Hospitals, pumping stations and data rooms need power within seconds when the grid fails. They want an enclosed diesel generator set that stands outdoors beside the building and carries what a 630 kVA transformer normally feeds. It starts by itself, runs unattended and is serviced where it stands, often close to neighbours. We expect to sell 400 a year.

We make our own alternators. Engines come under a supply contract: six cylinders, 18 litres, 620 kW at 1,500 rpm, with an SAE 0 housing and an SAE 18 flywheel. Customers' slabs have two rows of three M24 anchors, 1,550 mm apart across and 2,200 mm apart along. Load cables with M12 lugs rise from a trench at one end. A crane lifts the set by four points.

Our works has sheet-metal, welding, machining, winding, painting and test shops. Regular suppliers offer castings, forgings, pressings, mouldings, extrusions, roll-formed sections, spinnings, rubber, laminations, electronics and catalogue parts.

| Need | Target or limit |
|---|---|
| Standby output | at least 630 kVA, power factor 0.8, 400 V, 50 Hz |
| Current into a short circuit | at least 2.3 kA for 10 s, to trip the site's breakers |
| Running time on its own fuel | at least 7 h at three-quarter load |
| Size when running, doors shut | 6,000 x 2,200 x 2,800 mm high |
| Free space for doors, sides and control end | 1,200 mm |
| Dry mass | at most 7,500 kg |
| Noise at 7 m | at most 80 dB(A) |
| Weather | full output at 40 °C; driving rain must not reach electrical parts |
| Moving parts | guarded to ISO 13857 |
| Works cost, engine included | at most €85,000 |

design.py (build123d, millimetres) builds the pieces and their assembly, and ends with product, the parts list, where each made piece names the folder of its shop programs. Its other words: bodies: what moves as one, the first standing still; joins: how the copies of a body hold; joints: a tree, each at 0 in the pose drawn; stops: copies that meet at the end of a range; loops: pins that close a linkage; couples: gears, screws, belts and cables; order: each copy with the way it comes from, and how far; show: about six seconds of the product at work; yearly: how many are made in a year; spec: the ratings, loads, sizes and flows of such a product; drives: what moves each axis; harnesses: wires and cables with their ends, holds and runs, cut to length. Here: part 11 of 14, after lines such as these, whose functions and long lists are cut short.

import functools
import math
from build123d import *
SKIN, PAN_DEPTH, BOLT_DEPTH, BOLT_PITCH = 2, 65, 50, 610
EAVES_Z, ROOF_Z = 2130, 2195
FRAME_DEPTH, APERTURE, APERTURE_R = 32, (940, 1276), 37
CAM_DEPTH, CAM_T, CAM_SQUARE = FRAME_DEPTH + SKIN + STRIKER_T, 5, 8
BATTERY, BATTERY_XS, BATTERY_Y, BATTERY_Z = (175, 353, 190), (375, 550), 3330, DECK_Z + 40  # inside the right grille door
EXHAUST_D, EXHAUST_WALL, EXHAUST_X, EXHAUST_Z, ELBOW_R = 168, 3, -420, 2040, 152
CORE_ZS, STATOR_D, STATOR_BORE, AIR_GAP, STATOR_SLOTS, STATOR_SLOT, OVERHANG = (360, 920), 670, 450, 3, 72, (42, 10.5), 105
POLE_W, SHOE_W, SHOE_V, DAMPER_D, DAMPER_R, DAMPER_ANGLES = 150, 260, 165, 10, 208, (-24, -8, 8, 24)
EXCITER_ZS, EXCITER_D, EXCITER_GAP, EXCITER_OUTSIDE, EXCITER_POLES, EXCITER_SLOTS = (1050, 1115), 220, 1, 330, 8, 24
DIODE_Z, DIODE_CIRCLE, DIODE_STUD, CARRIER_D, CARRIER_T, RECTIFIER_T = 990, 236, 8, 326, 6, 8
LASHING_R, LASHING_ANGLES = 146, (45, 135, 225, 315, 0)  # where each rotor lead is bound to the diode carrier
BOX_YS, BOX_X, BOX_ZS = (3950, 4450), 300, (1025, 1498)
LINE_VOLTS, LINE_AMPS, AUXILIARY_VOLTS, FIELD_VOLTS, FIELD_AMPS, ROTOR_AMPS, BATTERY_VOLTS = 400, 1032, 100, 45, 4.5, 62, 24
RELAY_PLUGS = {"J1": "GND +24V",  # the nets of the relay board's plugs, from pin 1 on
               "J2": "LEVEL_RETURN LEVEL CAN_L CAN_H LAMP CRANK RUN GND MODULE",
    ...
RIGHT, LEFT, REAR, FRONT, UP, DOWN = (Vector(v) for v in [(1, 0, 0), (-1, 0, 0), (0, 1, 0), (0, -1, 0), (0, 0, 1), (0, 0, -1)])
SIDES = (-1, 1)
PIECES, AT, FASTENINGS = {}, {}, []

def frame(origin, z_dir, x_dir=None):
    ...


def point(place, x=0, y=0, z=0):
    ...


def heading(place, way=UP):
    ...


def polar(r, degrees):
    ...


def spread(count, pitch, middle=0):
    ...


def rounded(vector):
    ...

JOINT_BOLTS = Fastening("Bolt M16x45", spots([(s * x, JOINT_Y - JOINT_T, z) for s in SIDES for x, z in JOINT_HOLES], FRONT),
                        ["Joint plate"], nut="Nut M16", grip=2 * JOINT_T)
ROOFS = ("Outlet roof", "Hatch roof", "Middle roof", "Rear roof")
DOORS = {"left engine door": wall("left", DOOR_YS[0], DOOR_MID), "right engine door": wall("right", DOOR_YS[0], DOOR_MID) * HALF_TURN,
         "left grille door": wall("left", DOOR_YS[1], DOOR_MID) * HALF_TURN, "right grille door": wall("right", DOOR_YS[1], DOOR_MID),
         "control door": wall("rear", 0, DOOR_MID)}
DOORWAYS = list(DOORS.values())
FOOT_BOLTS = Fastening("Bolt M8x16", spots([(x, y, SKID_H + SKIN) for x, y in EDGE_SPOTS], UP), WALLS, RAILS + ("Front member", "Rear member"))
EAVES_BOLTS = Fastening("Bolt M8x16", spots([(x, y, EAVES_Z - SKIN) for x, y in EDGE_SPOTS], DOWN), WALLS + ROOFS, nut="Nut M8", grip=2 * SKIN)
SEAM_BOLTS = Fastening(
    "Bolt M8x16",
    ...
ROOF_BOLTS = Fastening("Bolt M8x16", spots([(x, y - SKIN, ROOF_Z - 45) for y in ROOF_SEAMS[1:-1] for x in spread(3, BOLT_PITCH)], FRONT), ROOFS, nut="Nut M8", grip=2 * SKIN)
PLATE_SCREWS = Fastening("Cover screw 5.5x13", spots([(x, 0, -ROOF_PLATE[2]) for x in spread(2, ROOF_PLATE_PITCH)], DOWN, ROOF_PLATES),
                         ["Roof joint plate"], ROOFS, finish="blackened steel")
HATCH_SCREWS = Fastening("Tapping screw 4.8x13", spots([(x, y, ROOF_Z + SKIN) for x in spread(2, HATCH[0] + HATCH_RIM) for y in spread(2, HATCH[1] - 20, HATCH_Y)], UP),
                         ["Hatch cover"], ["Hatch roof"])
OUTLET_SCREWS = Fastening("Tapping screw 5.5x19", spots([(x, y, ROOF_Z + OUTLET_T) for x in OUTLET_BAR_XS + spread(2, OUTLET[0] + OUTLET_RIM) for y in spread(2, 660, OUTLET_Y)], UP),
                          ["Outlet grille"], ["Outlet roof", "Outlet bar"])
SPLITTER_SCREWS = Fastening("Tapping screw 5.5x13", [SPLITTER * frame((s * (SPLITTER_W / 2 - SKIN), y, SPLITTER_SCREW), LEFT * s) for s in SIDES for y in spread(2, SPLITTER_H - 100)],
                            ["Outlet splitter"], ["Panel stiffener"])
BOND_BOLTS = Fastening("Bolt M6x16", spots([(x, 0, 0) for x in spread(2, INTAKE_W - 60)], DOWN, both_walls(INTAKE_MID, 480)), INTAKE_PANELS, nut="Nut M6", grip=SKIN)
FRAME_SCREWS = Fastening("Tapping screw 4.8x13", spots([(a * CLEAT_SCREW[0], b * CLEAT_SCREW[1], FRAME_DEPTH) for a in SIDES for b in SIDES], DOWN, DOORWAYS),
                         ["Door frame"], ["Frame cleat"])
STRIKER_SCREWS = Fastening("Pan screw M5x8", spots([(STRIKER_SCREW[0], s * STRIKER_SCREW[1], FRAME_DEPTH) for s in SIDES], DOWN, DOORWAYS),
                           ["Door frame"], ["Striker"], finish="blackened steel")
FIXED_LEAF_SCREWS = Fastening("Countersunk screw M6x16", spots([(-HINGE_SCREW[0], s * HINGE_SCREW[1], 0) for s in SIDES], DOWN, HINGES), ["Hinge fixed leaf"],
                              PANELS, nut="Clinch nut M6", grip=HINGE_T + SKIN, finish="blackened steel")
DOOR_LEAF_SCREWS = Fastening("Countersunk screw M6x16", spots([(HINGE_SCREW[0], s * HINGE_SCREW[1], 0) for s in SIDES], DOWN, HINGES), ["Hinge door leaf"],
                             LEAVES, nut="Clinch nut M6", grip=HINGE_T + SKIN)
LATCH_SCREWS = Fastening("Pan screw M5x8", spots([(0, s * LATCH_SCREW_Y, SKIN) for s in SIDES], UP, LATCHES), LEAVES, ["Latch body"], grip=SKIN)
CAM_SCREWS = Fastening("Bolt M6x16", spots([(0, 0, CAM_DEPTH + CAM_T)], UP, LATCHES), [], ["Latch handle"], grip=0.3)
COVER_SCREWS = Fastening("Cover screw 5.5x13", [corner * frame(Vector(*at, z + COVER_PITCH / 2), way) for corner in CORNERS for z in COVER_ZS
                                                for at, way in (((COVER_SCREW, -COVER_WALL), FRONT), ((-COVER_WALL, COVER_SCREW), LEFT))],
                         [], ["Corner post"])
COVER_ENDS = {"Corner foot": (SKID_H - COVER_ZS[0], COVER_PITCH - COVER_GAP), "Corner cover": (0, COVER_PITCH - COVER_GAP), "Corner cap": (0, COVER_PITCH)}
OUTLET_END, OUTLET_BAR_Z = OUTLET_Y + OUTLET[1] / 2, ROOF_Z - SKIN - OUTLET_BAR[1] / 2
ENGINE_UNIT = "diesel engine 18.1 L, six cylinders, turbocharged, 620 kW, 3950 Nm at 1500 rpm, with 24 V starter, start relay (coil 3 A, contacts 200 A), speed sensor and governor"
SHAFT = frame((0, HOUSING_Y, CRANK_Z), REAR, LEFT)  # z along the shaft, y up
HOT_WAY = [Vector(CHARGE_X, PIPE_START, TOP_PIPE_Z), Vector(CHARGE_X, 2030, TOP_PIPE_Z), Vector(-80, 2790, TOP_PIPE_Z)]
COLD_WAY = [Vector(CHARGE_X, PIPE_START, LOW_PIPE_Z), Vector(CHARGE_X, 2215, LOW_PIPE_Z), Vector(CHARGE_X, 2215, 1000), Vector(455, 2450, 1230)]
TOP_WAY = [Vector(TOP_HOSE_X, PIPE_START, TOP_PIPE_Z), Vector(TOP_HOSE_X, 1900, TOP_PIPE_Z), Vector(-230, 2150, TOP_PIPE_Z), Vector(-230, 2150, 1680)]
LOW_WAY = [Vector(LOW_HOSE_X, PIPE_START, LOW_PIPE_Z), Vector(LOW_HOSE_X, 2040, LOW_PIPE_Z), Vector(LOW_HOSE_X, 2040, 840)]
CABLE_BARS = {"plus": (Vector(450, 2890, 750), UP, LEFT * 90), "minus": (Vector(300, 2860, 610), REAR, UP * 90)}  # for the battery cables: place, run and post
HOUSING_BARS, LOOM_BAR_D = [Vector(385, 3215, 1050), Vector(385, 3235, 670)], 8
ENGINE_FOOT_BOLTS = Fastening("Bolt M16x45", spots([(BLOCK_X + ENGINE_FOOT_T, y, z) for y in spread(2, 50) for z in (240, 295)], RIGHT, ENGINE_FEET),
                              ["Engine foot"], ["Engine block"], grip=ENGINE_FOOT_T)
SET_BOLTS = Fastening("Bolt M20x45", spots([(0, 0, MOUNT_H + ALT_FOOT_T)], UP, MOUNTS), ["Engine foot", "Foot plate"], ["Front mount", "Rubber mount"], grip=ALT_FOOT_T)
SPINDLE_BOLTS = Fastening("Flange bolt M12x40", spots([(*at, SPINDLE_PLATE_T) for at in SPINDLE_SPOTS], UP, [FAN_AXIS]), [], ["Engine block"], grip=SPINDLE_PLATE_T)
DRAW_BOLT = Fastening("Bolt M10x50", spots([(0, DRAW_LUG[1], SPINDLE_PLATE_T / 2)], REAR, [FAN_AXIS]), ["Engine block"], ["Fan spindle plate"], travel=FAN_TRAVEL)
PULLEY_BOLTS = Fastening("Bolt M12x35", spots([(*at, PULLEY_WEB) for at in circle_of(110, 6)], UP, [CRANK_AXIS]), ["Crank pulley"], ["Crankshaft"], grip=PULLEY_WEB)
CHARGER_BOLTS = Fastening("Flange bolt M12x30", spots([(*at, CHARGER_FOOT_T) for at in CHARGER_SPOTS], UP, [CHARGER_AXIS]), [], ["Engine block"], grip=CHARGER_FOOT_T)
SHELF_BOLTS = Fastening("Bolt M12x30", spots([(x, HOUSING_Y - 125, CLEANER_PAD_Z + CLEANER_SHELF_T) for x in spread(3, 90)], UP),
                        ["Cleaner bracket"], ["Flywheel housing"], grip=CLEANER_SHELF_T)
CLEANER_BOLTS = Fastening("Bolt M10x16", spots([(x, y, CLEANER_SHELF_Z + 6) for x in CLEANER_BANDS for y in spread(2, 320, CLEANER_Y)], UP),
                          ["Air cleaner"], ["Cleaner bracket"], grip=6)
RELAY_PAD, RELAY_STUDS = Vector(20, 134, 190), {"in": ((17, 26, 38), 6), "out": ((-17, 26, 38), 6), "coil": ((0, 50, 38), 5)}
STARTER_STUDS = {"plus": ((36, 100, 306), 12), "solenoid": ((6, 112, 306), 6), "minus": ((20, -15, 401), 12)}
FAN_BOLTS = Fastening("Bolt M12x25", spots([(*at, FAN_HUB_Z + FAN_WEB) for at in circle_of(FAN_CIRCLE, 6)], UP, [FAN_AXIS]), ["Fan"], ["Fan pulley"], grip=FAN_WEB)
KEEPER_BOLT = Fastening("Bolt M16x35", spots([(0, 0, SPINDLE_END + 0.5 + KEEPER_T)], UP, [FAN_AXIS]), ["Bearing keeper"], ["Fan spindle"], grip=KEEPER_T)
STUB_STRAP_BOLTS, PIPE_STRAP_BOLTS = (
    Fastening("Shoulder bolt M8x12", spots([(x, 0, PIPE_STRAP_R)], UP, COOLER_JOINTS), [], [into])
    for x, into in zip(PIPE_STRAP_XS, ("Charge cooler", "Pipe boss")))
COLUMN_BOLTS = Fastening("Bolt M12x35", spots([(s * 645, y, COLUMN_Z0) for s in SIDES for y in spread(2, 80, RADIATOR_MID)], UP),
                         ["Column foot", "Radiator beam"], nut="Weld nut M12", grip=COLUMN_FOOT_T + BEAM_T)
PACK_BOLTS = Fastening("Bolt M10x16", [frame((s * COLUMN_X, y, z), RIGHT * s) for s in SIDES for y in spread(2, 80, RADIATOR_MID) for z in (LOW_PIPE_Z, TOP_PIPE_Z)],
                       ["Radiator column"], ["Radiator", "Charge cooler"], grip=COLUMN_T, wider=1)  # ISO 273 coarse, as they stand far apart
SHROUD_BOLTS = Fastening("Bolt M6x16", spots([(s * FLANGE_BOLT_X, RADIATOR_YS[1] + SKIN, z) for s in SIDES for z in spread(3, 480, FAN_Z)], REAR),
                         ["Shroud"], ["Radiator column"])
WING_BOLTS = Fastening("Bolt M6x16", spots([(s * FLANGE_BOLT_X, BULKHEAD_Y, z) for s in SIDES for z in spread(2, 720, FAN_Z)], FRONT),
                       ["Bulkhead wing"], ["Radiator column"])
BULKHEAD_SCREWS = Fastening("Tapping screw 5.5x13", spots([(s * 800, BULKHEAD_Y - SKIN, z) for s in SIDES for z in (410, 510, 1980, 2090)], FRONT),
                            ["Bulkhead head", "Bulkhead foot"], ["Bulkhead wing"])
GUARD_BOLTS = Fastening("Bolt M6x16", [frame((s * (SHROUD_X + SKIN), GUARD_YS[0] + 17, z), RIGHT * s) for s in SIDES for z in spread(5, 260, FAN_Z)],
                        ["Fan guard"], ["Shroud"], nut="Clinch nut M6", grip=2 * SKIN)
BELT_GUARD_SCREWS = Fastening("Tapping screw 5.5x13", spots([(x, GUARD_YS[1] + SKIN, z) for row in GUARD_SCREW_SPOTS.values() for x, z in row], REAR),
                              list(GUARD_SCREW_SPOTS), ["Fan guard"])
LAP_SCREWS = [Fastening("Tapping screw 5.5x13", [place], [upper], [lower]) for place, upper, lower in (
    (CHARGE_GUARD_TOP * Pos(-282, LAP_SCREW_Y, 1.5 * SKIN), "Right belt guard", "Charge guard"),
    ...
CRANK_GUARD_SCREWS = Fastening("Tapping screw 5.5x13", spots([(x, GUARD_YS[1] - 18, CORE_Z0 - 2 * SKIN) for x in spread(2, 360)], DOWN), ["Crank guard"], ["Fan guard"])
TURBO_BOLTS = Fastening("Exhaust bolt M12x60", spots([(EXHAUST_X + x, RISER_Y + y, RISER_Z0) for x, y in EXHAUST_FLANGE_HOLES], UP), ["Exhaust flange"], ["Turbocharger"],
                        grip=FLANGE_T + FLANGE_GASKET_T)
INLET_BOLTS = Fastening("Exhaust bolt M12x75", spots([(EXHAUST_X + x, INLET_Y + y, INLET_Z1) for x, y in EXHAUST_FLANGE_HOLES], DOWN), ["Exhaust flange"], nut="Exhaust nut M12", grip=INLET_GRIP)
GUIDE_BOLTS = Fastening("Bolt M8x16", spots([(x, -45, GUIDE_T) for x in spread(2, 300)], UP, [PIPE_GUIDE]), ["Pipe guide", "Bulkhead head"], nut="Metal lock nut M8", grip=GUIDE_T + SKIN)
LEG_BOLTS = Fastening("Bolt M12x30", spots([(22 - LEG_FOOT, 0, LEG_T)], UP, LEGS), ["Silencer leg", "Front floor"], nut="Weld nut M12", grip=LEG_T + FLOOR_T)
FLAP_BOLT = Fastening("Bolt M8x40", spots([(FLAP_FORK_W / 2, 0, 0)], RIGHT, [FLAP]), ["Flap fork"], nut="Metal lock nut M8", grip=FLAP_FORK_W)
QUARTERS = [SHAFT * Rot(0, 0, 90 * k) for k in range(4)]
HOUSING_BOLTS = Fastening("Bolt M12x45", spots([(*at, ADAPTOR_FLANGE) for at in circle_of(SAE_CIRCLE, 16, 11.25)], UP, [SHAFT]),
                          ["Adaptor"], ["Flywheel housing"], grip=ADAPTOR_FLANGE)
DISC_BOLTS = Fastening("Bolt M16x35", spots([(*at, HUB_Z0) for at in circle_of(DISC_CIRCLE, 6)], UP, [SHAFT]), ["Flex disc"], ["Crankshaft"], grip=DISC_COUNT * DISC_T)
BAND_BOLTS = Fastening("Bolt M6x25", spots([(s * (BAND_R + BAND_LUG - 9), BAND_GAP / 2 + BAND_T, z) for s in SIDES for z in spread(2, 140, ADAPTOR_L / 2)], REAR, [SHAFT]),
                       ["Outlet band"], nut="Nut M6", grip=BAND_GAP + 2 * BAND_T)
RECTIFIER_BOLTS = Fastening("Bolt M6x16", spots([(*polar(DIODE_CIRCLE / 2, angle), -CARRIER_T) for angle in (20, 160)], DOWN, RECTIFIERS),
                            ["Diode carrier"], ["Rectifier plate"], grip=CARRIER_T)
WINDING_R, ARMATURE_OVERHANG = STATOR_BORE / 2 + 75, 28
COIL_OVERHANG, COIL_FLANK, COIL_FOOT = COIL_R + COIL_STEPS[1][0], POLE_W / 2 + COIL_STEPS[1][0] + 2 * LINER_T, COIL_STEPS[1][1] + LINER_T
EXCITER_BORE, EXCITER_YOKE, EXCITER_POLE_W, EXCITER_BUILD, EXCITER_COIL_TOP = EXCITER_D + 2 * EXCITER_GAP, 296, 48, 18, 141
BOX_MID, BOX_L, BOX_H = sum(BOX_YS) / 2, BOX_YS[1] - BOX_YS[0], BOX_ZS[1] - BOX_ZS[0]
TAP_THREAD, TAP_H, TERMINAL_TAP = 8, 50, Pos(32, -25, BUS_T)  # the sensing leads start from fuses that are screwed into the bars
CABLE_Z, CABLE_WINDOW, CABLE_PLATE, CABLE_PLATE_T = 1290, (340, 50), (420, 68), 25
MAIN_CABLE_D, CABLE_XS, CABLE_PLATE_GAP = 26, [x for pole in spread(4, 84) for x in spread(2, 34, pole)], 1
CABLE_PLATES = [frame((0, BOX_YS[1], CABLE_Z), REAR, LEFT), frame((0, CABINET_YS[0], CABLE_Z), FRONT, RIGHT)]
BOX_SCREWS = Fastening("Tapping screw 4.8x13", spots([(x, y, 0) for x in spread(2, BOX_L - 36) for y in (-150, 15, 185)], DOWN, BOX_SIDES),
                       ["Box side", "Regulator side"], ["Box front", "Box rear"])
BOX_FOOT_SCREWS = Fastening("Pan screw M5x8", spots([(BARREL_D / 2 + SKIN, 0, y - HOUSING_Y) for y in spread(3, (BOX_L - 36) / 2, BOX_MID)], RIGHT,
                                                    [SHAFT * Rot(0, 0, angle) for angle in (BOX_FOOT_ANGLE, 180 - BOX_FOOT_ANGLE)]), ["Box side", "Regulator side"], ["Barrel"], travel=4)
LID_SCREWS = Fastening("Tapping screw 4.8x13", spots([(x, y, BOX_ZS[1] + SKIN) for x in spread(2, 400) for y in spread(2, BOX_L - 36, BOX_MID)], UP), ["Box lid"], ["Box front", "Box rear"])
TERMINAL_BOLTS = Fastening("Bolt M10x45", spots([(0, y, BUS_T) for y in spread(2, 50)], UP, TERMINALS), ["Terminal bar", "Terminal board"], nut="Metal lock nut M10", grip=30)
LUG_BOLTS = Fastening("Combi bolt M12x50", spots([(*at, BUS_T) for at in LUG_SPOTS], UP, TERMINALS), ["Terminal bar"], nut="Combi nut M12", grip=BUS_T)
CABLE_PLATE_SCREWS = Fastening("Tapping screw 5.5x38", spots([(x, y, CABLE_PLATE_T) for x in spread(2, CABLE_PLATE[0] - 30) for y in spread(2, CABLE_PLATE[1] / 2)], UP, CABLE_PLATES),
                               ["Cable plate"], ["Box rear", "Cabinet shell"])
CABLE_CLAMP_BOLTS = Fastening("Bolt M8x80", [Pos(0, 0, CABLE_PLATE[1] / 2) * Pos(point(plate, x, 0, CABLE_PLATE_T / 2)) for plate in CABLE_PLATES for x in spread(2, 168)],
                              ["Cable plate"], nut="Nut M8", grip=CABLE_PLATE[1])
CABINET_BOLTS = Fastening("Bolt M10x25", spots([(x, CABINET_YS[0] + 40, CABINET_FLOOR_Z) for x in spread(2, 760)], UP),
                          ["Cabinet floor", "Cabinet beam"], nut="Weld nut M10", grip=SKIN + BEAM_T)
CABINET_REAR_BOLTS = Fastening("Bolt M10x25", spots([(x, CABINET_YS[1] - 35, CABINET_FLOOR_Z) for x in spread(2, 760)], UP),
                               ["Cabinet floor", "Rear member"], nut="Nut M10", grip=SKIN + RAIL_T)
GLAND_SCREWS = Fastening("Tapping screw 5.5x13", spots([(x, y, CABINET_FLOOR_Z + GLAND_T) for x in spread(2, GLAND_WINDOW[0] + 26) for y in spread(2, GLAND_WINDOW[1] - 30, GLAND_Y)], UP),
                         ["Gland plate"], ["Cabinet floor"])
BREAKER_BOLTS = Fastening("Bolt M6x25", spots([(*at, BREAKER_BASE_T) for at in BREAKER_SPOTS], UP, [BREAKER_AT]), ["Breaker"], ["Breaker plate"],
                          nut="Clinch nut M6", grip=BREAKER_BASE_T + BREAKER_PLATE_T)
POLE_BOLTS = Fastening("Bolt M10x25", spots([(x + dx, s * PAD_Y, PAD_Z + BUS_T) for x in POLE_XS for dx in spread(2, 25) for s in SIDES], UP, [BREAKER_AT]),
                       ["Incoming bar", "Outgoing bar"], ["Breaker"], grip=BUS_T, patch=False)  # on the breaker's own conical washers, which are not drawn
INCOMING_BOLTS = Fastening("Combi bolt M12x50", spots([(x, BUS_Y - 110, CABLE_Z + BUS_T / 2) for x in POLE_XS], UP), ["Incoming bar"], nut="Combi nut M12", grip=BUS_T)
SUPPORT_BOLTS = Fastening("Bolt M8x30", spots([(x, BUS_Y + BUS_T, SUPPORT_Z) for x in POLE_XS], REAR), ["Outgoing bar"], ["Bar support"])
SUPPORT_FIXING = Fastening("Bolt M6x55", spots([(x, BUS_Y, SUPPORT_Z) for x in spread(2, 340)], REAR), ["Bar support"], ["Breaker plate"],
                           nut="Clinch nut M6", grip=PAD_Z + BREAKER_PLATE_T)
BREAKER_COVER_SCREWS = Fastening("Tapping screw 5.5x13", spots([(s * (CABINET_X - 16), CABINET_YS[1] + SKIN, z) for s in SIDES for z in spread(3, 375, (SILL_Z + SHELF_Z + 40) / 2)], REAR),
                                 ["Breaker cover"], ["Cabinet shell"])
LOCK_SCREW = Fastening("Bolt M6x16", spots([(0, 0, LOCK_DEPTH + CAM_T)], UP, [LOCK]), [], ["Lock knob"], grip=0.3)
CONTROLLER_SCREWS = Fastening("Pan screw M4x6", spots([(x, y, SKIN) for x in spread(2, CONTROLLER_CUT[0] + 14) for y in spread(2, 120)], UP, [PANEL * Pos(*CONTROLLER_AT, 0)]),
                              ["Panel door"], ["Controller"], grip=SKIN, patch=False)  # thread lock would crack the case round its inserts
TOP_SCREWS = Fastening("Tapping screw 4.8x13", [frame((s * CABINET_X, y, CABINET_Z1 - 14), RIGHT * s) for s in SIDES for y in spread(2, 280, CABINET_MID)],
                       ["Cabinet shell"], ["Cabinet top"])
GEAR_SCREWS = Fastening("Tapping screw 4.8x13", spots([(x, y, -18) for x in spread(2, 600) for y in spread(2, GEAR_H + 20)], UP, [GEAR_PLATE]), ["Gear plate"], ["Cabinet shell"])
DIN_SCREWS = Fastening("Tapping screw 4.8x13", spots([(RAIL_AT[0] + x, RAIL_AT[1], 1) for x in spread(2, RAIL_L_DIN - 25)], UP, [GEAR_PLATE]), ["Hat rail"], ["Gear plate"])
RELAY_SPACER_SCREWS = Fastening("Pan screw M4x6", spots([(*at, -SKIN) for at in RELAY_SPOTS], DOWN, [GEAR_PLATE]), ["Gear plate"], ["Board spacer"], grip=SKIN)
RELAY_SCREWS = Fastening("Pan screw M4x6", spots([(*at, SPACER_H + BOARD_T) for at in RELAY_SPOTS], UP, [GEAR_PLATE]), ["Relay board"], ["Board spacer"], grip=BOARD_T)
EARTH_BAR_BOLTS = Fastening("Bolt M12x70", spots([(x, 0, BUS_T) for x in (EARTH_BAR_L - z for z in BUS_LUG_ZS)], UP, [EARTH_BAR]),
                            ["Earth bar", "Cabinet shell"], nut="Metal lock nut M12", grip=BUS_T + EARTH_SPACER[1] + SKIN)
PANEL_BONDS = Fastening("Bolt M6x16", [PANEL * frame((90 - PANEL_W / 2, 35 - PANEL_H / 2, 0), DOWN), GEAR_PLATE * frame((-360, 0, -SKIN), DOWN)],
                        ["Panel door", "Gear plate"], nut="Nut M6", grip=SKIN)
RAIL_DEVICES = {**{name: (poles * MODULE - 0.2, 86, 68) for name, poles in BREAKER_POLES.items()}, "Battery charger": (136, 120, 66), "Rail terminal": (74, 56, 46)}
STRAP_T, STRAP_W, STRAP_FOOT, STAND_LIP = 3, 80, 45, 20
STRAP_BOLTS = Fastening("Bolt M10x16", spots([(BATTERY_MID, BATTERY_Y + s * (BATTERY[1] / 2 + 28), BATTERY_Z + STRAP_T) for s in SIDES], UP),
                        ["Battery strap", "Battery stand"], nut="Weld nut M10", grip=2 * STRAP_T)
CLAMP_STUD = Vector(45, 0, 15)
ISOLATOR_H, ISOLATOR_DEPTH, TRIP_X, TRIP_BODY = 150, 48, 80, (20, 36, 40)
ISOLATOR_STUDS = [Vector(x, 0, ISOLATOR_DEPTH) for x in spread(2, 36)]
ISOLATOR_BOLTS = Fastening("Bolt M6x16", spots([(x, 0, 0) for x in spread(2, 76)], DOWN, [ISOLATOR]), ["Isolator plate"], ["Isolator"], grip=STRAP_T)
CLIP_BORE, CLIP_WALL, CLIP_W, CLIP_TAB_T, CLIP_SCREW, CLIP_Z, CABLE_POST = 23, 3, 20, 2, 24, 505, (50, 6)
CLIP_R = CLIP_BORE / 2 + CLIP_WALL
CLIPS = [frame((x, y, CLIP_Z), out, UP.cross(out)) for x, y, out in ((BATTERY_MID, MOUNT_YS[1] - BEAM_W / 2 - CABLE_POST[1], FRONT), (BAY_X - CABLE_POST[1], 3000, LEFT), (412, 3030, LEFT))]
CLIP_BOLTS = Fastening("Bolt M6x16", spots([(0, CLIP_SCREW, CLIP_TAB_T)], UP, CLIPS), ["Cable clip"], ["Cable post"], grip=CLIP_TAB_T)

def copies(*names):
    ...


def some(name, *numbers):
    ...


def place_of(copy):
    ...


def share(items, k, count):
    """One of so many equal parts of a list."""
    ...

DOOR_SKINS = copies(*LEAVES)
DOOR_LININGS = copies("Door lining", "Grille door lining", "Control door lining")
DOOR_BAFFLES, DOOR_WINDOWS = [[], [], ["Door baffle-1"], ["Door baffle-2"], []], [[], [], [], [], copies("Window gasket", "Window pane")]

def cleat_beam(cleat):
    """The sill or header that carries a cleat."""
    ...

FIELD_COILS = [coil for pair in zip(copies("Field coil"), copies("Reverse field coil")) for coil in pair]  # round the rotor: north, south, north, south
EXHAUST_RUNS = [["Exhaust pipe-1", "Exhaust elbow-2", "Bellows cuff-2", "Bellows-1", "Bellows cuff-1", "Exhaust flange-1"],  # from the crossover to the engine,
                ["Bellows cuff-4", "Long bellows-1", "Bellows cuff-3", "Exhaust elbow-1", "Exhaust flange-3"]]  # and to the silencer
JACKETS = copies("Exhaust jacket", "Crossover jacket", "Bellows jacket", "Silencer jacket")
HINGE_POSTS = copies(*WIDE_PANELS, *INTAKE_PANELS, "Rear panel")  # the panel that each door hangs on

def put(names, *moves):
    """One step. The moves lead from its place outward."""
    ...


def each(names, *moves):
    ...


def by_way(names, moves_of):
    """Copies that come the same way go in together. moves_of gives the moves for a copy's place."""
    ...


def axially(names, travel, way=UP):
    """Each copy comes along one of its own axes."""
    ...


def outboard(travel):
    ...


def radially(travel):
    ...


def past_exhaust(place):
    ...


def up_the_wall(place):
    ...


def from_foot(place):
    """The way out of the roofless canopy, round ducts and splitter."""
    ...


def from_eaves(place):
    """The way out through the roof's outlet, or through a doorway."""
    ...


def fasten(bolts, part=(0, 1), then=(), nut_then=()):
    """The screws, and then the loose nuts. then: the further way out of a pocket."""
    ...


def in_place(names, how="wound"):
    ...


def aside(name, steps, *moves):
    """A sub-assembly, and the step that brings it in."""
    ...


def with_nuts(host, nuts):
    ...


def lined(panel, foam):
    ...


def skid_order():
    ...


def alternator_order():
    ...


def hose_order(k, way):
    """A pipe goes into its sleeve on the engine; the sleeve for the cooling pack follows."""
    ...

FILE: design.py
def power_unit_order():
    spindle = put("Fan spindle plate-1") + put("Fan spindle-1", FRONT * 50)
    bearings = [[f"Fan bearing inner-{k}", f"Fan bearing outer-{k}"] for k in (1, 2)]
    hub = [*put("Fan pulley-1"), *put(bearings[0], REAR * 60), *put("Bearing spacer-1", FRONT * 250), *put(bearings[1], FRONT * 150)]
    intake = [*put("Intake hose-1"), *put("Intake clamp-1", FRONT * 50), *put("Intake clamp-2", RIGHT * 50)]
    return [
        *put(copies(*(name for name, piece in PIECES.items() if piece.get("bought") == ENGINE_UNIT))),
        *axially(copies("Engine foot"), 300, RIGHT), *fasten(ENGINE_FOOT_BOLTS),
        *aside("alternator", alternator_order(), REAR * 200), *fasten(HOUSING_BOLTS, then=radially(120)),
        *fasten(DISC_BOLTS, then=lambda place: [REAR * 40, *radially(200)(place)]),
        *put("Outlet band-2", DOWN * 450),
        *aside("hood", put("Outlet band-1") + put("Drip hood-1", UP * 300), UP * 450), *fasten(BAND_BOLTS),
        *put("Crank pulley-1", FRONT * 100), *fasten(PULLEY_BOLTS, then=[FRONT * 100]),
        *aside("fan spindle", spindle, FRONT * 200), *fasten(SPINDLE_BOLTS), *fasten(DRAW_BOLT, then=[FRONT * 300]), *aside("fan hub", hub, FRONT * 200),
        *put("Bearing keeper-1", FRONT * 150), *fasten(KEEPER_BOLT, then=[FRONT * 100]),
        *put(copies("Charging alternator", "Charging pulley"), RIGHT * 200), *fasten(CHARGER_BOLTS), *in_place(copies("Fan belt", "Charge belt"), "threaded"),
        *put("Fan-1", FRONT * 100), *fasten(FAN_BOLTS),
        *put("Cleaner bracket-1", UP * 200), *fasten(SHELF_BOLTS), *aside("intake hose", intake, REAR * 60, LEFT * 400),
        *put("Air cleaner-1", RIGHT * 700), *fasten(CLEANER_BOLTS),
        *[step for k, way in enumerate((HOT_WAY, COLD_WAY, TOP_WAY, LOW_WAY)) for step in hose_order(k, way)],
    ]


def cooling_order():
    columns = [step for k, s in enumerate(SIDES, 1)
               for step in aside(f"column {k}", put(f"Radiator column-{k}") + put(f"Column foot-{k}", DOWN * 50), RIGHT * s * 150)]
    pack = [*put(copies("Radiator", "Charge cooler")), *columns, *fasten(PACK_BOLTS),
            *aside("shroud", with_nuts("Shroud-1", GUARD_BOLTS.nuts), REAR * 300), *fasten(SHROUD_BOLTS)]
    return [
        *aside("cooling pack", pack, FRONT * 200, UP * 1800), *fasten(COLUMN_BOLTS), *axially(copies("Pipe strap"), 400),
        *fasten(STUB_STRAP_BOLTS), *fasten(PIPE_STRAP_BOLTS),
        *by_way(copies("Fan guard"), outboard(800)), *fasten(GUARD_BOLTS),
        *put("Crank guard-1", DOWN * 220, LEFT * 1300), *fasten(CRANK_GUARD_SCREWS), *put("Left belt guard-1", LEFT * 1000),
        *put(copies("Bulkhead wing"), FRONT * 200), *fasten(WING_BOLTS), *put("Bulkhead foot-1", FRONT * 200),
    ]


def exhaust_order():
    top = [*put("Silencer top-1"), *put(copies("Inlet tube", "Tail pipe"), UP * 1200), *put("Exhaust flange-2", UP * 500), *put("Flap fork-1", FRONT * 100)]
    flap = [*put("Flap arm-1"), *put("Flap disc-1", DOWN * 80), *axially(copies("Flap sleeve"), 100, DOWN)]
    silencer = [*put("Silencer shell-1"), *put("Silencer baffle-1", DOWN * 450), *put("Silencer partition-1", UP * 450), *put("Silencer bottom-1", DOWN * 50),
                *axially(copies("Silencer leg"), 100, RIGHT), *put("Silencer packing-1", UP * 450), *aside("silencer top", top, UP * 1200)]
    rear, front = EXHAUST_RUNS
    line = [*put("Crossover half-1"), *put("Crossover half-2", UP * 50), *each(rear[:2], REAR * 50), *each(front[:-1], FRONT * 50), *each(rear[2:] + front[-1:], DOWN * 50)]
    return [
        *aside("silencer", silencer, UP * 1900), *fasten(LEG_BOLTS, then=lambda place: [LEFT * math.copysign(100, place.position.X - EXHAUST_X), UP * 40, FRONT * 800]),
        *put(copies("Exhaust gasket"), UP * 700), *aside("exhaust line", line, UP * 600),
        *fasten(TURBO_BOLTS, then=past_exhaust), *fasten(INLET_BOLTS, then=past_exhaust, nut_then=past_exhaust),
        *put("Bulkhead head-1", UP * 300), *fasten(BULKHEAD_SCREWS), *put("Pipe guide-1", FRONT * 45, DOWN * 70, LEFT * 800), *fasten(GUIDE_BOLTS), *in_place(JACKETS),
    ], [*aside("rain flap", flap, UP * 150), *fasten(FLAP_BOLT)]


def stop_order(k):
    return put([f"Stop body-{k}", f"Stop button-{k}"], REAR * 40) + put(f"Stop contacts-{k}", FRONT * 40)


def electrics_order():
    gear = [*put("Gear plate-1"), *put(["Hat rail-1", *some("Board spacer", 5, 6, 7, 8)], REAR * 30), *fasten(DIN_SCREWS), *fasten(RELAY_SPACER_SCREWS),
            *put("Relay board-1", REAR * 50), *fasten(RELAY_SCREWS), *each(copies(*RAIL_DEVICES), REAR * 50), *fasten(PANEL_BONDS, (1, 2))]
    incoming = [step for k in range(4) for step in aside(f"incoming bar {k + 1}", put(f"Incoming bar-{k + 1}") + fasten(INCOMING_BOLTS, (k, 4)), UP * 12, REAR * 350)]
    outgoing = [step for k in range(1, 4) for step in aside(f"outgoing bar {k + 1}", put(f"Outgoing bar-{k + 1}") + put(f"Current transformer-{k}", UP * 200), REAR * 250)]
    cabinet = [
        *put("Cabinet shell-1"), *aside("breaker plate", with_nuts("Breaker plate-1", BREAKER_BOLTS.nuts + SUPPORT_FIXING.nuts), DOWN * 950),
        *put("Cabinet floor-1", DOWN * 100), *put("Cabinet shelf-1", UP * 500), *put("Cable riser-1", RIGHT * 50),
        *aside("panel", put("Panel door-1") + put("Tie bridge-1", FRONT * 50), REAR * 50),
        *[step for k in (1, 2) for step in put([f"Panel hinge pin-{k}", f"Panel hinge socket-{k}"], LEFT * 50)],
        *axially(copies("Loom grommet"), 30), *put("Gland plate-1", UP * 60, REAR * 400), *fasten(GLAND_SCREWS),
        *put(copies("Earth spacer"), LEFT * 60, REAR * 200), *put("Earth bar-1", LEFT * 60, REAR * 200), *fasten(EARTH_BAR_BOLTS, then=[LEFT * 40, REAR * 200]),
        *put(copies("Breaker", "Breaker toggle"), REAR * 250), *fasten(BREAKER_BOLTS, then=[REAR * 200]),
        *put("Bar support-1", REAR * 250), *fasten(SUPPORT_FIXING, then=[REAR * 200]),
        *incoming, *put("Outgoing bar-1", REAR * 250), *outgoing, *fasten(POLE_BOLTS), *fasten(SUPPORT_BOLTS), *put(some("Fused tap", 4, 5, 6), UP * 20, REAR * 250),
        *aside("gear plate", gear, UP * 450), *fasten(GEAR_SCREWS),
        *put("Controller-1", REAR * 80), *fasten(CONTROLLER_SCREWS, then=[FRONT * 60, UP * 400]), *stop_order(1), *fasten(PANEL_BONDS, (0, 2)),
        *put(copies("Lock body", "Lock knob"), REAR * 50), *put("Lock nut-1", FRONT * 40), *put("Lock cam-1", FRONT * 40), *fasten(LOCK_SCREW),
    ]
    return [
        *put(copies("Isolator", "Isolator knob"), LEFT * 150), *fasten(ISOLATOR_BOLTS), *put(copies("Control breaker", "Charge breaker"), UP * 80),
        *aside("cabinet", cabinet, UP * 1900), *[step for bolts in (CABINET_BOLTS, CABINET_REAR_BOLTS) for step in fasten(bolts, then=[UP * 40, REAR * 600])],
        *put(some("Cable plate", 1, 3), DOWN * 40, RIGHT * 800), *put(some("Cable plate", 2, 4), UP * 700), *fasten(CABLE_CLAMP_BOLTS), *fasten(CABLE_PLATE_SCREWS),
        *put("Box side-1", LEFT * 100), *fasten(BOX_SCREWS, (0, 2)), *fasten(BOX_FOOT_SCREWS, (0, 2)), *put("Box lid-1", UP * 100), *fasten(LID_SCREWS),
        *put("Breaker cover-1", REAR * 200), *fasten(BREAKER_COVER_SCREWS),
    ]


def battery_order():
    """Through the doorway of the finished wall, as in service."""
    lift, out = UP * 300, [REAR * 100, RIGHT * 700]
    return [*put("Battery-1", UP * (STAND_LIP + 2), RIGHT * BATTERY[0], lift, *out), *put("Battery-2", lift, *out),
            *aside("battery strap", put("Battery strap-1") + put("Battery pad-1", DOWN * 250), UP * 30, RIGHT * 70, lift, *out),
            *fasten(STRAP_BOLTS, then=[lift, *out]), *put("Cable clip-1", lift, *out), *fasten(CLIP_BOLTS, (0, 3), then=[lift, *out]),
            *[step for names in (copies("Minus clamp", "Plus clamp"), copies("Clamp cover")) for step in put(names, UP * 40, RIGHT * 160, lift, *out)]]


def right_guard_order():
    """Once the charging alternator is wired."""
    charge_guard = [*put("Charge guard-1"), *put("Charge guard back-1", REAR * 80), *put("Charge guard lip-1", DOWN * 60)]
    return [*aside("charge guard", charge_guard, RIGHT * 800), *put("Slit grommet-1", REAR * 12, RIGHT * 700), *put("Right belt guard-1", RIGHT * 1000),
            *[step for screws in (BELT_GUARD_SCREWS, *LAP_SCREWS) for step in fasten(screws)]]


def beam_order(beam, foam=()):
    return [*put(beam), *axially([cleat for cleat in copies("Frame cleat") if cleat_beam(cleat) == beam], 50, FRONT), *axially(foam, 100)]


def frame_order(k):
    """A door frame with its striker and seal, set into the wall from outside."""
    own, inward = (k - 1, len(DOORS)), heading(DOORWAYS[k - 1])
    steps = [*put(f"Door frame-{k}"), *put(f"Striker-{k}", inward * 50), *fasten(STRIKER_SCREWS, own), *put(f"Door seal-{k}", inward * -50)]
    return aside(f"door frame {k}", steps, inward * -150) + fasten(FRAME_SCREWS, own)


def side_order(k):
    """The panels of the left (1) or the right (2) wall."""
    out, wide, intake, nuts = RIGHT * SIDES[k - 1] * 500, HINGE_POSTS[k - 1], HINGE_POSTS[k + 1], FIXED_LEAF_SCREWS.nuts
    return [
        *aside(f"wide panel {k}", [*put(wide), *put(f"Panel stiffener-{k}", -out), *put(share(nuts, k - 1, 5), -out), *put(some("Wide lining", k, k + 2), -out)], out),
        *aside(f"intake panel {k}", [*put(intake), *put(f"Intake duct-{k}", -out), *put(share(nuts, k + 1, 5), -out),
                                     *put(f"Duct lining-{k}", UP * 1700), *put(f"Intake lining-{k}", -out / 5, UP * 1000), *fasten(BOND_BOLTS, (k - 1, 2))], out),
        *put(f"Filler panel-{k}", out), *aside(f"sill {k}", beam_order(f"Side sill-{k}", some("Beam lining", k)), out),
        *aside(f"pillar {k}", lined(f"Pillar-{k}", f"Pillar lining-{k}"), out), *aside(f"header {k}", beam_order(f"Side header-{k}", some("Beam lining", k + 2)), out),
        *frame_order(k), *frame_order(k + 2),
    ]


def door_order(k, door):
    own, inward = (k, len(DOORS)), heading(DOORWAYS[k])
    leaf = [*put(DOOR_SKINS[k]), *put(share(DOOR_LEAF_SCREWS.nuts, *own), inward * 50), *each([*DOOR_BAFFLES[k], f"Door rim-{k + 1}"], inward * 250),
            *put(DOOR_LININGS[k], inward * 40, *[UP * 800 for _ in DOOR_BAFFLES[k]]), *each(DOOR_WINDOWS[k], inward * 50),
            *put([f"Latch body-{k + 1}", f"Latch handle-{k + 1}"], inward * -80), *fasten(LATCH_SCREWS, own), *put(f"Latch cam-{k + 1}", inward * 20), *fasten(CAM_SCREWS, own),
            *[step for n in (2 * k + 1, 2 * k + 2) for step in put([f"Hinge fixed leaf-{n}", f"Hinge door leaf-{n}"], inward * -50)], *fasten(DOOR_LEAF_SCREWS, own)]
    built, hung = aside(door, leaf, heading(DOORWAYS[k] * Rot(0, -3, 0), LEFT) * 19, inward * -300)
    hooked = {"at": rounded(point(DOORWAYS[k], APERTURE[0] / 2, 0, CAM_DEPTH)), "axis": rounded(heading(DOORWAYS[k], REAR)), "angle": -3}  # the cam goes behind the striker first
    return [built, {**hung, "turn": hooked}, *fasten(FIXED_LEAF_SCREWS, own)]


def canopy_order():
    # The trimmer slides in over the roof's lips from a corner notch, and the bars are hooked over the front lip and swung up
    bars = {**put(copies("Outlet bar"), REAR * (PAN_DEPTH + SKIN), DOWN * 100)[0], "turn": {"at": [0, SKIN, ROOF_Z - 4 * SKIN], "axis": rounded(LEFT), "angle": 3}}
    roof = [*put("Outlet roof-1"), *put("Outlet trimmer-1", FRONT * (OUTLET_END - 30), RIGHT * 2000), bars,
            *each(copies(*ROOFS[1:]), UP * 100), *fasten(ROOF_BOLTS), *put(copies("Roof wool slab", "Roof lining"), DOWN * 100)]
    return [
        *put(copies("Corner post"), UP * 2000), *side_order(1),
        *aside("splitter", lined("Outlet splitter-1", "Splitter lining-1"), RIGHT * 2000), *side_order(2), *fasten(SPLITTER_SCREWS, then=lambda place: [REAR * 100, heading(place) * 60, UP * 1000]),
        *[step for k in (1, 2) for step in aside(f"front panel {k}", lined(f"Front panel-{k}", f"Front lining-{k}"), FRONT * 200)],
        *aside("rear panel", with_nuts("Rear panel-1", share(FIXED_LEAF_SCREWS.nuts, 4, 5)) + put("Rear lining-1", FRONT * 100), REAR * 200),
        *aside("stop panel", lined("Stop panel-1", "Rear lining-2") + stop_order(2), REAR * 200),
        *aside("rear sill", beam_order("Rear sill-1"), REAR * 200), *aside("rear header", beam_order("Rear header-1"), REAR * 200), *frame_order(5),
        *fasten(SEAM_BOLTS, then=up_the_wall, nut_then=up_the_wall), *fasten(FOOT_BOLTS, then=from_foot), *put("Cabinet top-1", UP * 500), *fasten(TOP_SCREWS),
        *aside("roof", roof, UP * 300), *fasten(EAVES_BOLTS, then=from_eaves, nut_then=from_eaves),
        *aside("outlet grille", put("Outlet grille-1") + put("Tail collar-1", UP * 50), UP * 200),
        *put(copies("Roof joint strip", "Hatch cover"), UP * 200), *fasten(HATCH_SCREWS), *fasten(OUTLET_SCREWS),
        *axially(copies("Roof joint plate"), 50, DOWN), *fasten(PLATE_SCREWS), *axially(copies(*COVER_ENDS), 200), *fasten(COVER_SCREWS),
        *battery_order(), *[step for k, door in enumerate(DOORS) for step in door_order(k, door)],
    ]


EXHAUST_ORDER, FLAP_ORDER = exhaust_order()
ORDER = [*skid_order(), *aside("power unit", power_unit_order(), UP * 400), *fasten(SET_BOLTS, then=outboard(700)),
         *cooling_order(), *EXHAUST_ORDER, *electrics_order(), *right_guard_order(), *canopy_order(), *FLAP_ORDER]


# =====================================================================================================================
#   400 V, 1032 A:  stator > stator leads > terminal bars > main cables > breaker > outgoing bars
#   100 V, 4 A:     auxiliary winding > field leads > regulator board > field leads (45 V, 4.5 A) > exciter field;
#                   exciter armature > diode leads > diodes > rotor leads (62 A) > the four field coils in series; two varistors lie across the bridge
#   24 V, 900 A:    batteries in series > isolator > starter, while it cranks; the charging alternator (45 A) feeds the starter's stud
#   24 V, 15 A:     isolator > control breaker > engine loom > relay board, which fuses and switches
#                   engine module and the start relay's coil (engine loom), controller (panel loom) and shunt trip (breaker loom)
#   24 V, 50 A:     starter's stud > start relay > starter solenoid, for the moment of pulling in; it holds with 10 A
#   230 V, 1 A:     the site's supply on the supply breaker > battery charger
#   24 V, 5 A:      battery charger > miniature breaker > rail terminal > engine loom > charge breaker > battery side of the isolator,
#                   so that the batteries stay on float charge while the isolator is locked off, and all behind it is dead
#   Inputs:         the phase voltages from fused taps on the terminal bars (sensing leads, to the regulator);
#                   level sender, engine CAN and outer stop button (engine loom); panel stop button (panel loom);
#                   current transformers, and the phase voltages through fused taps and sensing breaker (breaker loom, panel loom)
#   Earth:          alternator frame and cabinet earth bar to the skid's lug; panel door, charger and the transformers' star point to the gear plate's stud;
#                   the site links neutral and earth as its system asks
# =====================================================================================================================
def end(on, by, at, out, **pins):
    return {"on": on, "by": by, "at": rounded(at), "out": rounded(Vector(out).normalized()), **pins}


def lug(on, stud, d, out):
    """A ring terminal on a stud, whose place has z along its axis."""
    return {**end(on, f"ring M{d:g}", stud.position, out), "row": rounded(heading(stud))}


def under_head(bolts, k, out):
    return lug(bolts.screws[k], bolts.places[k], bolts.d, out)


def under_nut(bolts, k, out):
    return lug(bolts.screws[k], place_of(bolts.nuts[k]), bolts.d, out)


def on_stud(copy, at, d, out, way=UP):
    return lug(copy, place_of(copy) * frame(at, way), d, out)


def ferrules(copy, out, pins):
    """Screw terminals, in the unit's own coordinates."""
    ats = {str(pin): point(place_of(copy), *at) for pin, at in pins.items()}
    return end(copy, "ferrule", sum(ats.values(), Vector()) / len(ats), heading(place_of(copy), out), pins={pin: rounded(at) for pin, at in ats.items()})


def breakout(at, along):
    return {"at": rounded(at), "along": rounded(along)}


def stripped(at, along):
    """Where a jacket ends, and its cores go on singly."""
    return {"by": "strip", **breakout(at, along)}


def tie(on, at, along):
    return {"tie": on, **breakout(at, along)}


def stuck(on, at, along):
    """A self-adhesive tie base."""
    return {"by": "glue", "on": on, **breakout(at, along)}


def lead(name, after, a, b, net, size, amps, length, *way):
    """A single core, led past the points of its way."""
    return {"name": name, "after": after, "ends": {"a": a, "b": b}, "runs": [["a", length, *map(rounded, way), "b"]], "wires": [[net, "a.1", "b.1", size, amps]]}


def hose(name, after, a, b, d, bore, length, *way):
    return {"name": name, "after": after, "ends": {"a": a, "b": b}, "runs": [["a", length, *map(rounded, way), "b"]],
            "cables": [{"kind": f"NBR hose {d}x{bore}", "d": d, "from": "a", "to": "b"}]}


def hose_tail(copy, length):
    return end(copy, "fitting", point(place_of(copy), z=length), heading(place_of(copy)))


def from_plug(ref, net, to, size, amps):
    """A wire that starts on a plug of the relay board."""
    return [net, f"{ref}.{RELAY_PLUGS[ref].split().index(net) + 1}", to, size, amps]


def relay_plugs(*refs):
    return {ref: {"board": "Relay board-1", "ref": ref} for ref in refs}


def multicore(kind, d, *wires):
    """Wires that run between the same two ends, in one jacket."""
    first, last = (pin.split(".")[0] for pin in wires[0][1:3])
    return {"kind": kind, "d": d, "from": first, "to": last, "cores": [[net, a.split(".")[1], b.split(".")[1], *core] for net, a, b, *core in wires]}


def in_turn(stations, length):
    """A run through stations that stand evenly apart."""
    return [item for station in stations for item in (length, station)][1:]


POLES = {"N": "blue", "U": "brown", "V": "black", "W": "grey"}  # from left to right
PHASES = list(POLES)[1:]
STATOR_LEADS = [(21, 245), (16, 230), (10, 205), (5, 200)]  # from the outside in: degrees off the top, and free length
MAIN_CABLES = [(0, 252, 169), (1, 248, 163), (0, 246, 165), (1, 245, 163)]  # from the outside in: under or on the incoming bar, free length in the box and in the cabinet
MAIN_BOW = 335  # between the cleats, which are 305 apart: the bow takes up the alternator's shake
MAIN_LUG = {"mm2": 240}  # tubular lug DIN 46235 12-240


def power_cables():
    """Two cores of 240 mm2 a pole."""
    for k in range(2 * len(POLES)):
        (net, colour), rank = list(POLES.items())[k // 2], min(k, 7 - k)
        (angle, length), (row, in_box, in_cabinet) = STATOR_LEADS[rank], MAIN_CABLES[rank]
        name, core, out = f"{net}{k % 2 + 1}", (f"{MAIN_LUG['mm2']} mm2 silicone {colour}", LINE_AMPS / 2), heading(Rot(0, math.copysign(angle, k - 3.5), 0))
        start = end("Stator winding-1", "lead", point(SHAFT, z=CORE_ZS[1] + 62) + out * WINDING_R, out)
        yield lead(f"Stator lead {name}", "@terminals", start, under_nut(LUG_BOLTS, k, REAR) | MAIN_LUG, net, *core, length)
        cleats = {hold: {"by": f"Cable plate-{2 * n + 1}", **breakout(point(CABLE_PLATES[n], z=CABLE_PLATE_T / 2) + RIGHT * CABLE_XS[k], REAR)} for n, hold in enumerate(("box", "cabinet"))}
        yield {"name": f"Main cable {name}", "after": "Cable plate-1", "holds": cleats, "wires": [[net, "a.1", "b.1", *core]],
               "runs": [{"via": ["a", in_box, "box", MAIN_BOW, "cabinet", in_cabinet, "b"], "cover": "sleeve"}],
               "ends": {"a": under_head(LUG_BOLTS, k, REAR) | MAIN_LUG, "b": (under_nut, under_head)[row](INCOMING_BOLTS, k // 2, FRONT) | MAIN_LUG}}


def tap_ends(first):
    return {net: ferrules(f"Fused tap-{k}", UP, {1: (0, 0, TAP_H)}) for k, net in enumerate(PHASES, first)}


def sensing_leads():
    wall_y = BOX_YS[0] + SKIN + 4
    return {"name": "Sensing leads", "after": "@regulator",
            "ends": {"J1": {"board": "Regulator board-1", "ref": "J1"}, "N": under_head(TERMINAL_BOLTS, 0, FRONT), **tap_ends(1)},
            "holds": {name: stuck("Box front-1", (x, wall_y, 1390), RIGHT) for name, x in (("right", 200), ("middle", -20))},
            "runs": [{"via": ["J1", 140, "right", 225, "middle"], "cover": "ties"}, ["right", 175, "W"], ["right", 210, "V"], ["middle", 175, "U"], ["middle", 250, "N"]],
            "wires": [["GND>N" if net == "N" else net, f"J1.{k}", f"{net}.1", f"1.5 mm2 silicone {POLES[net]}", 0.1] for k, net in enumerate("NWVU", 1)]}

def field_leads():
    """The exciter's coils lie in series, finish to finish and start to start, so that its poles alternate."""
    def tails(k, *pins):
        place = AT["Exciter field coil"][k - 1]
        ats = {str(pin): point(place, spread(2, -6)[pin - 1], EXCITER_COIL_TOP, EXCITER_ZS[0] - 11) for pin in pins}
        return end(f"Exciter field coil-{k}", "solder", sum(ats.values(), Vector()) / len(ats), heading(place, REAR), pins={pin: rounded(at) for pin, at in ats.items()})

    coils, size = {f"coil {k}": tails(k, *(1, 2)[k in (1, EXCITER_POLES):]) for k in range(1, EXCITER_POLES + 1)}, "1 mm2 silicone"
    yield {"name": "Pole links", "after": "@exciter field", "ends": coils, "runs": [in_turn(coils, 145)],
           "wires": [[f"POLE_{k}", f"coil {k}.{1 + k % 2}", f"coil {k + 1}.{1 + k % 2}", f"{size} white", FIELD_AMPS] for k in range(1, EXCITER_POLES)]}
    auxiliary = end("Stator winding-1", "lead", point(SHAFT, *polar(WINDING_R - 37, 68), CORE_ZS[1] + OVERHANG), (1, 1, -0.5), pitch=5, row=rounded(UP))
    yield {"name": "Field leads", "after": "@regulator",
           "ends": {**{ref: {"board": "Regulator board-1", "ref": ref} for ref in ("J2", "J3")}, "first": tails(1, 1), "last": tails(EXCITER_POLES, 1), "auxiliary": auxiliary},
           "holds": {**{f"side {k}": stuck("Regulator side-1", (BOX_X - SKIN - 3, y, BOX_ZS[1] - 28), REAR) for k, y in enumerate(spread(3, 130, BOX_MID), 1)},
                     "box": stuck("Box rear-1", (120, BOX_YS[1] - SKIN - 3, 1420), RIGHT),
                     "winding": {"by": "tape", "on": "Stator winding-1", **breakout(point(SHAFT, 0, WINDING_R - 37, CORE_ZS[1] + OVERHANG + 3), UP)}},
           "runs": [{"via": ["J2", 350, "box", 420, [0, 4380, 1300], "winding"], "cover": "sleeve"}, ["winding", 130, "first"], ["winding", 215, "last"],
                    {"via": ["J3", 90, "side 1", 131, "side 2", 131, "side 3", 235, "box"], "cover": "sleeve"}, ["winding", 125, "auxiliary"]],
           "wires": [["LINK", "J2.1", "first.1", f"{size} red", FIELD_AMPS], ["FIELD", "J2.2", "last.1", f"{size} black", FIELD_AMPS],
                     *[[net, f"J3.{k}", f"auxiliary.{k}", f"{size} yellow", 4] for k, net in enumerate(("X2", "X1"), 1)]]}


def rotor_leads():
    """The diodes' leads are short and straight; the coils' leads are bound to the diode carrier, so that they don't fly out."""
    def taut(name, after, ends, *core, via=None):
        (on_a, by_a, a), (on_b, by_b, b) = ends
        pair = [{**end(on, by, here, (there.X - here.X, 0, there.Z - here.Z)), **({"row": rounded(FRONT)} if "ring" in by else {})}
                for on, by, here, there in ((on_a, by_a, a, via or b), (on_b, by_b, b, via or a))]
        return lead(name, after, *pair, *core)

    for k, diode in enumerate(AT["Diode"]):
        ends = [("Armature winding-1", "lead", point(diode, -36, -38, 15)), (f"Diode-{k + 1}", "solder", point(diode, -3, 0, 15))]
        yield taut(f"Diode lead {k + 1}", "@armature", ends, f"EXCITER_{PHASES[k % 3]}", "6 mm2 silicone yellow", 36, 51)
    tails = [(coil, "lead", point(place, x, SHOE_V - 19, CORE_ZS[1] + COIL_OVERHANG + 3.5)) for coil, place in zip(FIELD_COILS, QUARTERS) for x in (60, -60)]
    plus, minus = ((RECTIFIER_BOLTS.screws[k], "ring M6", RECTIFIER_BOLTS.places[k].position) for k in (0, 3))
    chain = [plus, *tails, minus]
    for k, (angle, lengths) in enumerate(zip(LASHING_ANGLES, [(56, 64), *[(64, 64)] * 3, (64, 46)])):
        bound = SHAFT * Rot(0, 0, angle) * Pos(LASHING_R, 0, DIODE_Z - 3.5)
        yield taut(f"Rotor lead {k + 1}", "@pole wheel", chain[2 * k:2 * k + 2], f"ROTOR_{k + 1}", "10 mm2 silicone red", ROTOR_AMPS, sum(lengths), via=bound.position) | {
            "holds": {"rim": {"by": "tape", "on": "Diode carrier-1", **breakout(bound.position, heading(bound, REAR))}}, "runs": [["a", lengths[0], "rim", lengths[1], "b"]]}


def battery_cables():
    """900 A flow for the seconds of cranking; 45 A is the charging current. No fuse guards these cables, so they run in conduit and are clipped.
    The starter's two hang in a bow between their clips on the skid and their ties on the engine. The link is bolted to its clamps before these go on."""
    clamp = lambda copy, out: on_stud(copy, CLAMP_STUD, 10, out)
    isolator = lambda k, out: on_stud("Isolator-1", ISOLATOR_STUDS[k], 10, out)
    starter = lambda pole, out: on_stud("Starter-1", *STARTER_STUDS[pole], out)
    relay = lambda pole, out: on_stud("Start relay-1", *RELAY_STUDS[pole], out)
    first, last = "Control breaker-1", "Plus clamp-2"
    red, black, link = ("70 mm2 flex red", 45), ("70 mm2 flex black", 45), ("6 mm2 flex red", 10)
    clips = [{"by": copy, **breakout(point(place, z=CLIP_R), heading(place, RIGHT))} for copy, place in zip(copies("Cable clip"), CLIPS)]
    bars = {pole: tie("Starter-1", at + RIGHT * (LOOM_BAR_D + CLIP_BORE) / 2, along) for pole, (at, along, _) in CABLE_BARS.items()}
    tab = lambda copy: end(copy, "spade 6.3", point(place_of(copy), 0, 9, TRIP_BODY[2]), DOWN)

    def sheathed(name, after, a, b, net, core, *via, **holds):
        return lead(name, after, a, b, net, *core, 0) | {"holds": holds, "runs": [{"via": ["a", *via, "b"], "cover": "conduit 17"}]}

    return [sheathed("Battery link", "Cable clip-1", clamp("Plus clamp-1", (1, 0.5, 0)), clamp("Minus clamp-2", (-1, 0.5, 0)), "+12V", black, 145, "clip", 145, clip=clips[0]),
            sheathed("Battery plus", last, clamp("Plus clamp-2", RIGHT), isolator(0, LEFT), "BATTERY", red, 225),
            sheathed("Starter plus", first, isolator(1, LEFT), starter("plus", RIGHT), "B+", red, 365, [700, 3230, 450], "clip", 425, "motor", 182, clip=clips[1], motor=bars["plus"]),
            sheathed("Starter minus", last, clamp("Minus clamp-1", (1, -0.4, 0)), starter("minus", DOWN), "GND", black, 140, "clip", 250, "motor", 188, clip=clips[2], motor=bars["minus"]),
            lead("Relay feed", first, starter("plus", (1, 0, 1.2)), relay("in", DOWN), "B+", *link, 170),
            lead("Solenoid lead", first, relay("out", FRONT), starter("solenoid", UP), "SOLENOID", *link, 135),
            lead("Control feed", first, isolator(1, REAR), tab("Control breaker-1"), "B+", "2.5 mm2 flex red", 10, 65),
            lead("Charge feed", first, isolator(0, FRONT), tab("Charge breaker-1"), "BATTERY", "2.5 mm2 flex red", 5, 65)]
